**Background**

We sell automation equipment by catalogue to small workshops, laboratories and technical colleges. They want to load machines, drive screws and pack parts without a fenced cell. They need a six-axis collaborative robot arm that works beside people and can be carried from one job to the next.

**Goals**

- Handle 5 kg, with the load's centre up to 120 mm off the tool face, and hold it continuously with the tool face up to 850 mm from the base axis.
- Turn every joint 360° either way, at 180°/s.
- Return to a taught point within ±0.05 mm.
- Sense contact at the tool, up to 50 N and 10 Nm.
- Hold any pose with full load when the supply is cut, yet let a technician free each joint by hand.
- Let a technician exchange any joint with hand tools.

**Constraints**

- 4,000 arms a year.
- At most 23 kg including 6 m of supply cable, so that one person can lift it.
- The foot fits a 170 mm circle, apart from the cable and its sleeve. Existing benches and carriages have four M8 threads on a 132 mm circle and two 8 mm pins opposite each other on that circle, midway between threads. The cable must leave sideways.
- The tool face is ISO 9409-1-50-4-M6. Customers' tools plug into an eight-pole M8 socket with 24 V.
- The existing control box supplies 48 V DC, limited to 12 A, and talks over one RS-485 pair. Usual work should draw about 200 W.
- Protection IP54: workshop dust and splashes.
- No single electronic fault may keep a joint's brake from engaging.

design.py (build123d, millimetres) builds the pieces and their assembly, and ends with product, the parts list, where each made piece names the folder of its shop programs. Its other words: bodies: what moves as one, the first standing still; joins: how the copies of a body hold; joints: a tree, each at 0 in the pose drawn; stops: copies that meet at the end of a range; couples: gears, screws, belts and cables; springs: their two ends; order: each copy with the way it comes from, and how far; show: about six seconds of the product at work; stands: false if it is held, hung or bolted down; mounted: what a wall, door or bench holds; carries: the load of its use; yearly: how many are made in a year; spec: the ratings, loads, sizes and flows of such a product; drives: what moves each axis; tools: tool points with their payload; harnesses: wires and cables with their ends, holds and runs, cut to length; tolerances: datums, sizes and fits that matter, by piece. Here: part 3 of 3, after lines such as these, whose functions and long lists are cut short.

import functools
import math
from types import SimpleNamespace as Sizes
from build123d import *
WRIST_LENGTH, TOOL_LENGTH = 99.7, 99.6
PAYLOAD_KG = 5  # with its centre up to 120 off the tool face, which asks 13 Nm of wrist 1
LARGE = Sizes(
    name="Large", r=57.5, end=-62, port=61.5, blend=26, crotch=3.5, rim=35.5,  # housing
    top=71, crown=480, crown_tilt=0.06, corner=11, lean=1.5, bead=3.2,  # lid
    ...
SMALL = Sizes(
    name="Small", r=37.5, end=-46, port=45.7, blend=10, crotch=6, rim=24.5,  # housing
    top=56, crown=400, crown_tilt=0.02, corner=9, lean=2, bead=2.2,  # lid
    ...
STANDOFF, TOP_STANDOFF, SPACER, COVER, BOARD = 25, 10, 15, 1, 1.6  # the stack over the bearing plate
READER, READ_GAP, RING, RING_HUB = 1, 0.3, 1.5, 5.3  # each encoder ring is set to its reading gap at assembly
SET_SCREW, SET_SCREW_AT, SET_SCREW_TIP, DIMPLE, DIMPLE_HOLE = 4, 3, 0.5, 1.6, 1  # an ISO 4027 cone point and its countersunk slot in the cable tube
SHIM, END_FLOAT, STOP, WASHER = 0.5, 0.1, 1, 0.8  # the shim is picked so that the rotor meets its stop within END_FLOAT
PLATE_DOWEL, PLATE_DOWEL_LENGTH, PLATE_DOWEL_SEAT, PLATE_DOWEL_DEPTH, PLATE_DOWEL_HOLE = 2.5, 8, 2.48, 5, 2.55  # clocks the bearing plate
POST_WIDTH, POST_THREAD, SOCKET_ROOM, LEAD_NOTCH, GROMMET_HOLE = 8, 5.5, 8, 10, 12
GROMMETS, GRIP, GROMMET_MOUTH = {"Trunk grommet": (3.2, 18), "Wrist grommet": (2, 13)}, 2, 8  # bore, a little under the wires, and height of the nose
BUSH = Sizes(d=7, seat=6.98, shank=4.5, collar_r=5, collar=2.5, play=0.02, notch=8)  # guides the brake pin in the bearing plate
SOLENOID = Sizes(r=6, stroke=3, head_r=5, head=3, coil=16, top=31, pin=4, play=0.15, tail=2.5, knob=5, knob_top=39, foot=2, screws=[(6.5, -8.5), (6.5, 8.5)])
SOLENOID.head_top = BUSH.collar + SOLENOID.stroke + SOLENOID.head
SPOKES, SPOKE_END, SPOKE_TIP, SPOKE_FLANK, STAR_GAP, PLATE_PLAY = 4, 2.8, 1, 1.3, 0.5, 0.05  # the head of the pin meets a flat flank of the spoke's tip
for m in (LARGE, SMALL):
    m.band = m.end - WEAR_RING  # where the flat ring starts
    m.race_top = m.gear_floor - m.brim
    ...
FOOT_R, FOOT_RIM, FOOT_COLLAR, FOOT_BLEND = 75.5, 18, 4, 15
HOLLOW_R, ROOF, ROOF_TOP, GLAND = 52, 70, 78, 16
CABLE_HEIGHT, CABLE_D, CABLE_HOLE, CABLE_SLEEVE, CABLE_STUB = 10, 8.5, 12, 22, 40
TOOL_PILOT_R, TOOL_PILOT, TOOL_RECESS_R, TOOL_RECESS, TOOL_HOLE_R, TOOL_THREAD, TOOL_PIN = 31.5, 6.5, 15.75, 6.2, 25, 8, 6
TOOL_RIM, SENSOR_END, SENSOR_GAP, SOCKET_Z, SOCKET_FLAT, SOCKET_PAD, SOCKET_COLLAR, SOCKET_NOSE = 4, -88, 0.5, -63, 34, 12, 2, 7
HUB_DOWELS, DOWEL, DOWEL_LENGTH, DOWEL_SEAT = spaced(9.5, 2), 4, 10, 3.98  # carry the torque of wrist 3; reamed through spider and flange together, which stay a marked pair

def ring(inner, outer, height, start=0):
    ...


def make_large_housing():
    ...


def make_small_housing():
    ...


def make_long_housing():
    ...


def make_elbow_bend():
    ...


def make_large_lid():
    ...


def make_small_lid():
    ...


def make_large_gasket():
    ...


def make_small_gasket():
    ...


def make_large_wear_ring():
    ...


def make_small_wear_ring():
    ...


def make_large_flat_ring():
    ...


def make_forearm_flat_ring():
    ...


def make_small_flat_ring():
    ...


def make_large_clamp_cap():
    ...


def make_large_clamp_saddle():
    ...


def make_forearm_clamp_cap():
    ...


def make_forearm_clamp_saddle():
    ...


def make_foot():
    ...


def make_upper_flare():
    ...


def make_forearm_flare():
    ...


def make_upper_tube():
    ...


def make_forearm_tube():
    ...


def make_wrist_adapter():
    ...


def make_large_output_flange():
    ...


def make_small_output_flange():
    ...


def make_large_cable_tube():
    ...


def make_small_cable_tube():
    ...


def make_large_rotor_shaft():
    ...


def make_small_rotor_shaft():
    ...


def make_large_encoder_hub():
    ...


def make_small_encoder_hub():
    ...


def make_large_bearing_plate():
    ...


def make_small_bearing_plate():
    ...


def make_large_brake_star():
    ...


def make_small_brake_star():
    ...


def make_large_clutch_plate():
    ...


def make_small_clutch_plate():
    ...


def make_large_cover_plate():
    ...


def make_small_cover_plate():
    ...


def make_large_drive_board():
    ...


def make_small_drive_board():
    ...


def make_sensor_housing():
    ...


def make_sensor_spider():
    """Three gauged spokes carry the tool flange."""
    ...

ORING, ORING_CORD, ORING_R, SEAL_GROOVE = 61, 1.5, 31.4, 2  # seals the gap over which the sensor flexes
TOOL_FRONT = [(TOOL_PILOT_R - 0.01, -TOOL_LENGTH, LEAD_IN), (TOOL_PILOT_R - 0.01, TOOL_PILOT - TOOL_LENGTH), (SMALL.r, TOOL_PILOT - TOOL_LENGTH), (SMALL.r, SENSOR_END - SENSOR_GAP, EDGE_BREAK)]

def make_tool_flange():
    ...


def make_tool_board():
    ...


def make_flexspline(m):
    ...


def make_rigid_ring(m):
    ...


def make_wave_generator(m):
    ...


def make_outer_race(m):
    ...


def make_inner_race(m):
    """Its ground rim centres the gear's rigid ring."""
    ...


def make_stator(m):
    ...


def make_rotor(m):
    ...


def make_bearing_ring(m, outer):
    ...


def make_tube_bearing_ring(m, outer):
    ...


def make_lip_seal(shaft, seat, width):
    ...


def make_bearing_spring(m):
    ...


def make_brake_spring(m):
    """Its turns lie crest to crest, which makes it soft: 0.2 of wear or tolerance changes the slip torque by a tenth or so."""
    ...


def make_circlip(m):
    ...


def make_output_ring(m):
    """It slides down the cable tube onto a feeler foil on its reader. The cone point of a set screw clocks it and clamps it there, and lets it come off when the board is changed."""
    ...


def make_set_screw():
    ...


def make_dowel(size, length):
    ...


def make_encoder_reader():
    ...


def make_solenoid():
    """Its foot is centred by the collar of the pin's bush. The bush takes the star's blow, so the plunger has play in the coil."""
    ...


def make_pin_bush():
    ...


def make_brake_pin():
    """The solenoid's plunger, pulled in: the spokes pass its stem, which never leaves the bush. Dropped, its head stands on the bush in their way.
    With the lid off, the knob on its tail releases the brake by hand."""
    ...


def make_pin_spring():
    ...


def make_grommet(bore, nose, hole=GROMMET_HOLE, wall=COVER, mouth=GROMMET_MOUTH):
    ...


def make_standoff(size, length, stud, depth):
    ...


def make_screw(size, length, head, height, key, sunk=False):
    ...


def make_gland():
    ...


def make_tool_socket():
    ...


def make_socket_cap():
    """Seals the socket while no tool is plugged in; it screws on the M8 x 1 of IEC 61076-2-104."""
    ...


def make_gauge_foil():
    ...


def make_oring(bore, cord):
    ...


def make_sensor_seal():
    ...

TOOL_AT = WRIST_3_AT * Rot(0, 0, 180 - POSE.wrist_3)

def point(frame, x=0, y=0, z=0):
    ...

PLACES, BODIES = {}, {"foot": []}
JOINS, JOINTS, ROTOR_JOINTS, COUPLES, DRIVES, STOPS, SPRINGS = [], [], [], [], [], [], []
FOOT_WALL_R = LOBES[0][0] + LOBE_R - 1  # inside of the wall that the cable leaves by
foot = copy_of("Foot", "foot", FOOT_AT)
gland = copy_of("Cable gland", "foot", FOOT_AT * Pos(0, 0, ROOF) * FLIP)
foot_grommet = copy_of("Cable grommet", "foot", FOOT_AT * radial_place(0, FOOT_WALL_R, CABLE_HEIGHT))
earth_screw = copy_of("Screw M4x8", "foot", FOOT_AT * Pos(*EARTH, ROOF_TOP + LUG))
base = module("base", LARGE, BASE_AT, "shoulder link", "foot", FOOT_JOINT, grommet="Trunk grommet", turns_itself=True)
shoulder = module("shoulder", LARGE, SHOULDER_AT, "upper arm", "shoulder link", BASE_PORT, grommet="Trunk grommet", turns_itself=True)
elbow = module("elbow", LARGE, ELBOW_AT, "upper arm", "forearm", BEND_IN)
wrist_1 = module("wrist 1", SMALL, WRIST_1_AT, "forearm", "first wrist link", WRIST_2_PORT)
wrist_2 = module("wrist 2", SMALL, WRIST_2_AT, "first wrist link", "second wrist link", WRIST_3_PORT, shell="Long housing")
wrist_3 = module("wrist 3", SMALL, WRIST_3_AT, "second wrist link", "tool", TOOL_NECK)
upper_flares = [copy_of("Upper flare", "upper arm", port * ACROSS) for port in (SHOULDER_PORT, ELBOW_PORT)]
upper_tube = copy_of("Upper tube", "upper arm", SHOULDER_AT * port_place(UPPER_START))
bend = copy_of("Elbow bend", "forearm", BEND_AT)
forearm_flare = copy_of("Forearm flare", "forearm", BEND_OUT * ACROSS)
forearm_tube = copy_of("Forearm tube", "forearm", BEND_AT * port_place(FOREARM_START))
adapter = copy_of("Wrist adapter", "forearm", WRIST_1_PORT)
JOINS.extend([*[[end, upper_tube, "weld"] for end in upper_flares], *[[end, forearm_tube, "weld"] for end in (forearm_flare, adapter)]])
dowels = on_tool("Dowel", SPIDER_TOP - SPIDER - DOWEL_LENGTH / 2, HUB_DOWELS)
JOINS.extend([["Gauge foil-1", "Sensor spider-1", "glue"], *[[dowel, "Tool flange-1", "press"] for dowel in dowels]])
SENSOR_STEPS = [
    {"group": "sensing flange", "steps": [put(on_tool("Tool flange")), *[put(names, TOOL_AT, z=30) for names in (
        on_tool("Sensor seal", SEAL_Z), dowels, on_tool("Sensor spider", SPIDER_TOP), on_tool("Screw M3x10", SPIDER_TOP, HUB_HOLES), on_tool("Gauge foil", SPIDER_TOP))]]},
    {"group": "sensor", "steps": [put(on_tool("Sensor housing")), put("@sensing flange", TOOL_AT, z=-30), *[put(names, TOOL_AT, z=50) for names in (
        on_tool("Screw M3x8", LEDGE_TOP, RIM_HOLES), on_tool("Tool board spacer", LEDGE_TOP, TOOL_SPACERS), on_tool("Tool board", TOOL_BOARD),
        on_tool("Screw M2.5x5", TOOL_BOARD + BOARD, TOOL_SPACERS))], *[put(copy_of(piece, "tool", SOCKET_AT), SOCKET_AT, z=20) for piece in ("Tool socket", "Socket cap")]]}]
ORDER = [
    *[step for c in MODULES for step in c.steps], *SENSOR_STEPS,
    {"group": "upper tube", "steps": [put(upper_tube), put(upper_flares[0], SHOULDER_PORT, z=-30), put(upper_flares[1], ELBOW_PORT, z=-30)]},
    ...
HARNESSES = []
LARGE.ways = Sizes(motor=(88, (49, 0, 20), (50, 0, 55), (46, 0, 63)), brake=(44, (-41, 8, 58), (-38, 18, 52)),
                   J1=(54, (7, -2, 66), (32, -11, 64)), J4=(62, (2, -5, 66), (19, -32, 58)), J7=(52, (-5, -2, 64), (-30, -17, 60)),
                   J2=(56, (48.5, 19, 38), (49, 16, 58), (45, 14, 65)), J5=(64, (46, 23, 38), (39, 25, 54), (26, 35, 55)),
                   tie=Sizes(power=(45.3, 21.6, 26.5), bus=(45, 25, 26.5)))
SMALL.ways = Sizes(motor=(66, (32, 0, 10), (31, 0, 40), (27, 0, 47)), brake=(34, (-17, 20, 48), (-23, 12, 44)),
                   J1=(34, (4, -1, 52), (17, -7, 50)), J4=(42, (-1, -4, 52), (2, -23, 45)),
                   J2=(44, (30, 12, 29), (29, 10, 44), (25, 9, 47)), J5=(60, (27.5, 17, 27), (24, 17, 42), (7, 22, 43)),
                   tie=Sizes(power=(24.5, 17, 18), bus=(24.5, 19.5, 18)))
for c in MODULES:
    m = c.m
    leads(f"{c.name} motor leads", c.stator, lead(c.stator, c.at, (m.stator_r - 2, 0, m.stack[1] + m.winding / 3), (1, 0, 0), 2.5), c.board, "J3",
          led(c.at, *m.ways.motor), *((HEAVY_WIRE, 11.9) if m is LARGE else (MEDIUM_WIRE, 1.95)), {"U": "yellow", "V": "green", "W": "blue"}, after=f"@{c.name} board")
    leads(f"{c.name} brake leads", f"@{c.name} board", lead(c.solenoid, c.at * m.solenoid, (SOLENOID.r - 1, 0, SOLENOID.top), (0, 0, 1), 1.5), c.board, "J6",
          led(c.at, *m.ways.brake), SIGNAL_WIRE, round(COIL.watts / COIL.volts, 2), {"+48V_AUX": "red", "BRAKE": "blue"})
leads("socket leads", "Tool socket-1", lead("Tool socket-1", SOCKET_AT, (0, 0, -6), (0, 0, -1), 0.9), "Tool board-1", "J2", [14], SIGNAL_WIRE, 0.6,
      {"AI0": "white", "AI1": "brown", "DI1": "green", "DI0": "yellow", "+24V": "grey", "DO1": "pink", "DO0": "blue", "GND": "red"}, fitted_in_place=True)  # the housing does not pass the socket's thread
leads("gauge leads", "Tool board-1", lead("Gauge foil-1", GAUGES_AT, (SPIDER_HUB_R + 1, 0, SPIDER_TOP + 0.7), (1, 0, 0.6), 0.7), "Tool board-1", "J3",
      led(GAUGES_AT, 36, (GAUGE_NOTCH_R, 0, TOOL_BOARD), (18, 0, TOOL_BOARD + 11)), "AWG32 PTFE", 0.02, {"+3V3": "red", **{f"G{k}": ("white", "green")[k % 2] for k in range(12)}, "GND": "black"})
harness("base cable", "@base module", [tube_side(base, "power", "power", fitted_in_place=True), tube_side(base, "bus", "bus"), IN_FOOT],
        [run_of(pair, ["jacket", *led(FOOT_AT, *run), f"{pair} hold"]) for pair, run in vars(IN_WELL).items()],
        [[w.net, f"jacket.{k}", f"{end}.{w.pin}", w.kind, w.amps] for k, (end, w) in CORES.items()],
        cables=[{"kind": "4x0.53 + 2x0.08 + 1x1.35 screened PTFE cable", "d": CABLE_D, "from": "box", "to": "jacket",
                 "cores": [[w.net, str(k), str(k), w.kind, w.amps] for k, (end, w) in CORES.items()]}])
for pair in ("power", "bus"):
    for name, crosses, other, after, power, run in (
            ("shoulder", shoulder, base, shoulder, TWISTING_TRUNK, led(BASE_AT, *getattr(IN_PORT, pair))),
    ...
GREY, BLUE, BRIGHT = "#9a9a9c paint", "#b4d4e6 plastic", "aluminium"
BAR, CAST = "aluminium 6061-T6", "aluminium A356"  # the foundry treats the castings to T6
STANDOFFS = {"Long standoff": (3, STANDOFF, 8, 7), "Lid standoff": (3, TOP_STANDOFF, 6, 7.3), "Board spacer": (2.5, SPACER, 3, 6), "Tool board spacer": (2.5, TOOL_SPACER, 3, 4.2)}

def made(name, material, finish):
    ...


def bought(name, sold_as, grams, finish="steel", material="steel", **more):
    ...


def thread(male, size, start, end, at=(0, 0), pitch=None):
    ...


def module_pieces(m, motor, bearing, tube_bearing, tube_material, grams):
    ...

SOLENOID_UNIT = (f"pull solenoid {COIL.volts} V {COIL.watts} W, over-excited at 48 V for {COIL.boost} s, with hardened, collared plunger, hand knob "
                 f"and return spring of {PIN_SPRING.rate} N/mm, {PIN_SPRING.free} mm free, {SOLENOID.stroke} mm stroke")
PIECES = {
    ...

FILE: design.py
    **module_pieces(SMALL, "frameless brushless motor 50x14, 48 V, 0.22 Nm at 1.95 A and 3400 rpm, 0.45 Nm peak, 4050 rpm idle", "BEARING 6802", "ball bearing 679-2Z 9x14x4.5", ("stainless steel 304", "stainless steel"),
                    dict(stator=160, rotor=42, hat=38, spline=45, cam=38, outer=145, inner=120, bearing=7, tube_bearing=2, seal=1, spring=0.5, brake_spring=0.9, shim=0.7, washer=0.7,
                         ring=4, hub_ring=9)),
    **made("Long housing", CAST, GREY), **made("Elbow bend", CAST, GREY), **made("Foot", BAR, BRIGHT),
    **made("Upper tube", BAR, BRIGHT), **made("Upper flare", BAR, BRIGHT),
    **made("Forearm tube", BAR, BRIGHT), **made("Forearm flare", BAR, BRIGHT), **made("Wrist adapter", BAR, BRIGHT),
    **made("Large clamp cap", BAR, BRIGHT), **made("Large clamp saddle", BAR, BRIGHT),
    **made("Forearm clamp cap", BAR, BRIGHT), **made("Forearm clamp saddle", BAR, BRIGHT), **made("Forearm flat ring", "rubber NBR", "black rubber"),
    **made("Sensor housing", BAR, BRIGHT), **made("Sensor spider", "aluminium 7075-T6", BRIGHT), **made("Tool flange", "aluminium 7075-T6", BRIGHT),
    **made("Tool board", "FR4", "green"),
    **bought("Brake solenoid", SOLENOID_UNIT, 19, "zinc steel"), **bought("Brake pin", SOLENOID_UNIT, 5), **bought("Pin spring", SOLENOID_UNIT, 0.1, material="spring steel"),
    **bought("Pin bush", f"headed guide bush {SOLENOID.pin}x{BUSH.d}x{BUSH.shank + BUSH.collar:g}, hardened and ground", 2.1),

    **bought("Set screw", f"cone point set screw ISO 4027 M2x{SET_SCREW}", 0.1, "blackened steel", threads=[thread(True, 2, 0, (2 - SET_SCREW_TIP) / 2 - SET_SCREW, pitch=0.4)]),
    **bought("Encoder reader", "off-axis magnetic encoder chip, DFN 5x5", 0.1, "black plastic", "epoxy"),
    **bought("Gauge foil", "strain gauge foil, six full bridges of 1000 ohms, compensated for aluminium, with leads", 0.5, "#c98a2b plastic", "polyimide"),
    **bought("Tool socket", "M8 panel socket, 8 poles, with leads", 6, "nickel", "brass", threads=[thread(True, 8, 0, -6, pitch=0.5), thread(True, 8, SOCKET_COLLAR, SOCKET_NOSE, pitch=1)]),
    **bought("Socket cap", "M8 protective screw cap", 0.4, "#e6e9ea plastic", "nylon", threads=[thread(False, 8, SOCKET_COLLAR, SOCKET_NOSE + 0.5, pitch=1)]),
    **{name: {"bought": f"slit rubber cone grommet {bore}x{GROMMET_HOLE}x{COVER}, {nose} high", "grams": 0.9, "finish": "black rubber", "material": "rubber"} for name, (bore, nose) in GROMMETS.items()},
    **bought("Cable grommet", f"rubber bend relief sleeve {CABLE_D}x{CABLE_HOLE}, {CABLE_SLEEVE} long", 2.5, "black rubber", "rubber"),
    **bought("Wrist screw", "Torx screw ISO 14580 M3x8, precoated", 0.7, threads=[thread(True, 3, 0, -8)]),
    **bought("Sunk wrist screw", "countersunk Torx screw ISO 14581 M3x10, precoated", 0.6, threads=[thread(True, 3, -1.3, -10)]),
    **{name: {"bought": f"steel hexagon standoff M{size}x{length}, {size + 2} across flats, female, with a {stud} mm stud", "grams": round(0.15 * length, 1), "finish": "zinc steel", "material": "steel",
              "threads": [thread(True, size, 0, -stud), thread(False, size, length, length - depth)]} for name, (size, length, stud, depth) in STANDOFFS.items()},
    **{f"Screw {size}": {"bought": f"ISO4762 {size}"} for size in ("M2.5x5", "M3x8", "M3x10", "M3x20", "M4x8", "M4x30")},
    "Clamp screw": {"bought": "ISO4762 M5x16"}, "Dowel": {"bought": f"ISO2338 {DOWEL}x{DOWEL_LENGTH}"},
    "Plate dowel": {"bought": f"ISO2338 {PLATE_DOWEL}x{PLATE_DOWEL_LENGTH}"}, "Cable gland": {"bought": f"GLAND M{GLAND}"},
    "Sensor seal": {"bought": f"ORING {ORING}x{ORING_CORD}"}}


def fits(z, *faces):
    """Round faces at one height of a piece, each given by an x on it and its size limits."""
    return {"features": [{"at": [x, 0, z], "size": limits} for x, limits in faces]}


# The tool face has the fits of ISO 9409-1: pilot 63 h8, recess and pin hole H7. The cable tubes are pressed in with H7/s6.
FITS = {"Tool flange": fits(TOOL_RECESS / 2 - TOOL_LENGTH, (TOOL_FRONT[0][0], [-0.026, 0.02]), (TOOL_RECESS_R, "H7"), (TOOL_HOLE_R + TOOL_PIN / 2, "H7"))}
for m in (LARGE, SMALL):
    FITS[f"{m.name} output flange"] = fits(m.tube_end + m.tube_seat / 2, (m.tube_journal_r, "H7"))
    FITS[f"{m.name} cable tube"] = fits(m.tube_seat / 2, (m.tube_journal_r + m.tube_press, "h6"))


def placed(piece, shape):
    return [place * shape for place in PLACES[piece]]


if __name__ == "__main__":
    assembly = Compound(children=[
        *placed("Foot", make_foot()),  # Foot
        *placed("Upper tube", make_upper_tube()),  # Upper tube
        *placed("Upper flare", make_upper_flare()),  # Upper flare
        *placed("Elbow bend", make_elbow_bend()),  # Elbow bend
        *placed("Forearm flare", make_forearm_flare()),  # Forearm flare
        *placed("Forearm tube", make_forearm_tube()),  # Forearm tube
        *placed("Wrist adapter", make_wrist_adapter()),  # Wrist adapter
        *placed("Long housing", make_long_housing()),  # Long housing
        *placed("Large clamp cap", make_large_clamp_cap()),  # Large clamp cap
        *placed("Large clamp saddle", make_large_clamp_saddle()),  # Large clamp saddle
        *placed("Forearm clamp cap", make_forearm_clamp_cap()),  # Forearm clamp cap
        *placed("Forearm clamp saddle", make_forearm_clamp_saddle()),  # Forearm clamp saddle
        *placed("Forearm flat ring", make_forearm_flat_ring()),  # Forearm flat ring
        *placed("Large housing", make_large_housing()),  # Large housing
        *placed("Large lid", make_large_lid()),  # Large lid
        *placed("Large gasket", make_large_gasket()),  # Large gasket
        *placed("Large wear ring", make_large_wear_ring()),  # Large wear ring
        *placed("Large flat ring", make_large_flat_ring()),  # Large flat ring
        *placed("Large output flange", make_large_output_flange()),  # Large output flange
        *placed("Large cable tube", make_large_cable_tube()),  # Large cable tube
        *placed("Large rotor shaft", make_large_rotor_shaft()),  # Large rotor shaft
        *placed("Large encoder hub", make_large_encoder_hub()),  # Large encoder hub
        *placed("Large bearing plate", make_large_bearing_plate()),  # Large bearing plate
        *placed("Large brake star", make_large_brake_star()),  # Large brake star
        *placed("Large clutch plate", make_large_clutch_plate()),  # Large clutch plate
        *placed("Large cover plate", make_large_cover_plate()),  # Large cover plate
        *placed("Large drive board", make_large_drive_board()),  # Large drive board
        *placed("Large stator", make_stator(LARGE)),  # Large stator
        *placed("Large rotor", make_rotor(LARGE)),  # Large rotor
        *placed("Large flexspline", make_flexspline(LARGE)),  # Large flexspline
        *placed("Large rigid ring", make_rigid_ring(LARGE)),  # Large rigid ring
        *placed("Large wave generator", make_wave_generator(LARGE)),  # Large wave generator
        *placed("Large outer race", make_outer_race(LARGE)),  # Large outer race
        *placed("Large inner race", make_inner_race(LARGE)),  # Large inner race
        *placed("Large circlip", make_circlip(LARGE)),  # Large circlip
        *placed("Large bearing inner ring", make_bearing_ring(LARGE, False)),  # Large bearing inner ring
        *placed("Large bearing outer ring", make_bearing_ring(LARGE, True)),  # Large bearing outer ring
        *placed("Large tube bearing inner ring", make_tube_bearing_ring(LARGE, False)),  # Large tube bearing inner ring
        *placed("Large tube bearing outer ring", make_tube_bearing_ring(LARGE, True)),  # Large tube bearing outer ring
        *placed("Large bearing shim", ring(LARGE.shim_r, LARGE.bearing_r - 0.1, SHIM)),  # Large bearing shim
        *placed("Large motor seal", make_lip_seal(LARGE.journal_r, LARGE.seal_r, LARGE.seal)),  # Large motor seal
        *placed("Large flange seal", make_lip_seal(LARGE.stub_r, LARGE.stub_seal_r, LARGE.seal)),  # Large flange seal
        *placed("Large brim O-ring", make_oring(*LARGE.brim_oring)),  # Large brim O-ring
        *placed("Large spline O-ring", make_oring(*LARGE.spline_oring)),  # Large spline O-ring
        *placed("Large bearing wave spring", make_bearing_spring(LARGE)),  # Large bearing wave spring
        *placed("Large brake wave spring", make_brake_spring(LARGE)),  # Large brake wave spring
        *placed("Large friction washer", ring(LARGE.stub_r + PLATE_PLAY, LARGE.washer_r, WASHER)),  # Large friction washer
        *placed("Large motor encoder ring", ring(LARGE.collar_r, LARGE.ring_r, RING)),  # Large motor encoder ring
        *placed("Large output encoder ring", make_output_ring(LARGE)),  # Large output encoder ring
        *placed("Large lid screw", make_screw(3, LARGE.lid_screw, 5.5, 2.4, 2.4)),  # Large lid screw
        *placed("Small housing", make_small_housing()),  # Small housing
        *placed("Small lid", make_small_lid()),  # Small lid
        *placed("Small gasket", make_small_gasket()),  # Small gasket
        *placed("Small wear ring", make_small_wear_ring()),  # Small wear ring
        *placed("Small flat ring", make_small_flat_ring()),  # Small flat ring
        *placed("Small output flange", make_small_output_flange()),  # Small output flange
        *placed("Small cable tube", make_small_cable_tube()),  # Small cable tube
        *placed("Small rotor shaft", make_small_rotor_shaft()),  # Small rotor shaft
        *placed("Small encoder hub", make_small_encoder_hub()),  # Small encoder hub
        *placed("Small bearing plate", make_small_bearing_plate()),  # Small bearing plate
        *placed("Small brake star", make_small_brake_star()),  # Small brake star
        *placed("Small clutch plate", make_small_clutch_plate()),  # Small clutch plate
        *placed("Small cover plate", make_small_cover_plate()),  # Small cover plate
        *placed("Small drive board", make_small_drive_board()),  # Small drive board
        *placed("Small stator", make_stator(SMALL)),  # Small stator
        *placed("Small rotor", make_rotor(SMALL)),  # Small rotor
        *placed("Small flexspline", make_flexspline(SMALL)),  # Small flexspline
        *placed("Small rigid ring", make_rigid_ring(SMALL)),  # Small rigid ring
        *placed("Small wave generator", make_wave_generator(SMALL)),  # Small wave generator
        *placed("Small outer race", make_outer_race(SMALL)),  # Small outer race
        *placed("Small inner race", make_inner_race(SMALL)),  # Small inner race
        *placed("Small circlip", make_circlip(SMALL)),  # Small circlip
        *placed("Small bearing inner ring", make_bearing_ring(SMALL, False)),  # Small bearing inner ring
        *placed("Small bearing outer ring", make_bearing_ring(SMALL, True)),  # Small bearing outer ring
        *placed("Small tube bearing inner ring", make_tube_bearing_ring(SMALL, False)),  # Small tube bearing inner ring
        *placed("Small tube bearing outer ring", make_tube_bearing_ring(SMALL, True)),  # Small tube bearing outer ring
        *placed("Small bearing shim", ring(SMALL.shim_r, SMALL.bearing_r - 0.1, SHIM)),  # Small bearing shim
        *placed("Small motor seal", make_lip_seal(SMALL.journal_r, SMALL.seal_r, SMALL.seal)),  # Small motor seal
        *placed("Small flange seal", make_lip_seal(SMALL.stub_r, SMALL.stub_seal_r, SMALL.seal)),  # Small flange seal
        *placed("Small brim O-ring", make_oring(*SMALL.brim_oring)),  # Small brim O-ring
        *placed("Small spline O-ring", make_oring(*SMALL.spline_oring)),  # Small spline O-ring
        *placed("Small bearing wave spring", make_bearing_spring(SMALL)),  # Small bearing wave spring
        *placed("Small brake wave spring", make_brake_spring(SMALL)),  # Small brake wave spring
        *placed("Small friction washer", ring(SMALL.stub_r + PLATE_PLAY, SMALL.washer_r, WASHER)),  # Small friction washer
        *placed("Small motor encoder ring", ring(SMALL.collar_r, SMALL.ring_r, RING)),  # Small motor encoder ring
        *placed("Small output encoder ring", make_output_ring(SMALL)),  # Small output encoder ring
        *placed("Small lid screw", make_screw(3, SMALL.lid_screw, 5.5, 2.4, 2.4)),  # Small lid screw
        *placed("Brake solenoid", make_solenoid()),  # Brake solenoid
        *placed("Pin bush", make_pin_bush()),  # Pin bush
        *placed("Brake pin", make_brake_pin()),  # Brake pin
        *placed("Pin spring", make_pin_spring()),  # Pin spring
        *placed("Encoder reader", make_encoder_reader()),  # Encoder reader
        *placed("Sensor housing", make_sensor_housing()),  # Sensor housing
        *placed("Sensor spider", make_sensor_spider()),  # Sensor spider
        *placed("Gauge foil", make_gauge_foil()),  # Gauge foil
        *placed("Sensor seal", make_sensor_seal()),  # Sensor seal
        *placed("Tool flange", make_tool_flange()),  # Tool flange
        *placed("Tool board", make_tool_board()),  # Tool board
        *placed("Tool socket", make_tool_socket()),  # Tool socket
        *placed("Socket cap", make_socket_cap()),  # Socket cap
        *placed("Cable gland", make_gland()),  # Cable gland
        *placed("Cable grommet", make_grommet(CABLE_D, CABLE_SLEEVE, CABLE_HOLE, FOOT_R - FOOT_WALL_R, CABLE_D)),  # Cable grommet
        *placed("Trunk grommet", make_grommet(*GROMMETS["Trunk grommet"])),  # Trunk grommet
        *placed("Wrist grommet", make_grommet(*GROMMETS["Wrist grommet"])),  # Wrist grommet
        *placed("Long standoff", make_standoff(*STANDOFFS["Long standoff"])),  # Long standoff
        *placed("Lid standoff", make_standoff(*STANDOFFS["Lid standoff"])),  # Lid standoff
        *placed("Board spacer", make_standoff(*STANDOFFS["Board spacer"])),  # Board spacer
        *placed("Tool board spacer", make_standoff(*STANDOFFS["Tool board spacer"])),  # Tool board spacer
        *placed("Screw M2.5x5", make_screw(2.5, 5, 4.5, 2.5, 2)),  # Screw M2.5x5
        *placed("Screw M3x8", make_screw(3, 8, 5.5, 3, 2.5)),  # Screw M3x8
        *placed("Screw M3x10", make_screw(3, 10, 5.5, 3, 2.5)),  # Screw M3x10
        *placed("Screw M3x20", make_screw(3, 20, 5.5, 3, 2.5)),  # Screw M3x20
        *placed("Screw M4x8", make_screw(4, 8, 7, 4, 3)),  # Screw M4x8
        *placed("Screw M4x30", make_screw(4, 30, 7, 4, 3)),  # Screw M4x30
        *placed("Set screw", make_set_screw()),  # Set screw
        *placed("Dowel", make_dowel(DOWEL, DOWEL_LENGTH)),  # Dowel
        *placed("Plate dowel", make_dowel(PLATE_DOWEL, PLATE_DOWEL_LENGTH)),  # Plate dowel
        *placed("Clamp screw", make_screw(5, 16, 8.5, 5, 4)),  # Clamp screw
        *placed("Wrist screw", make_screw(3, 8, 5.5, 2.4, 2.4)),  # Wrist screw
        *placed("Sunk wrist screw", make_screw(3, 10, 5.5, 1.65, 2.4, sunk=True)),  # Sunk wrist screw
    ])

product = {
    "name": "Six-axis collaborative robot arm, 5 kg",
    "yearly": 4000,
    "pieces": PIECES,
    "bodies": BODIES,
    "joins": JOINS,
    "joints": JOINTS + ROTOR_JOINTS,
    "couples": COUPLES,
    "drives": DRIVES,
    "stops": STOPS,
    "springs": SPRINGS,
    "harnesses": HARNESSES,
    "order": ORDER,
    "tolerances": {**FITS, "together": [["Tool flange", "Sensor spider"]]},
    "tools": [{"on": "Tool flange-1", "at": point(TOOL_AT, z=-TOOL_LENGTH), "payload_kg": PAYLOAD_KG}],
    "carries": [{"on": ["Tool flange-1"], "newtons": 10 * PAYLOAD_KG}],
    "stands": False,
    "mounted": [foot],
    "show": [{"move": {"shoulder": -40, "elbow": -10, "wrist 1": -60, "wrist 2": 80}, "seconds": 1.2},
             {"move": {"base": 70, "shoulder": -25, "elbow": -20, "wrist 1": -65, "wrist 3": 180}, "seconds": 1.3},
             {"move": {"base": -60, "shoulder": -50, "elbow": 15, "wrist 1": -75, "wrist 3": -180}, "seconds": 2.3},
             {"move": {"base": 0, "shoulder": 0, "elbow": 0, "wrist 1": 0, "wrist 2": 0, "wrist 3": 0}, "seconds": 1.4}],
    "spec": {"grams": 20600, "volts": 48, "watts": 200, "ip": 54, "mates": [["Tool flange-1", "PCD 50"], [foot, "PCD 132"]]},
}
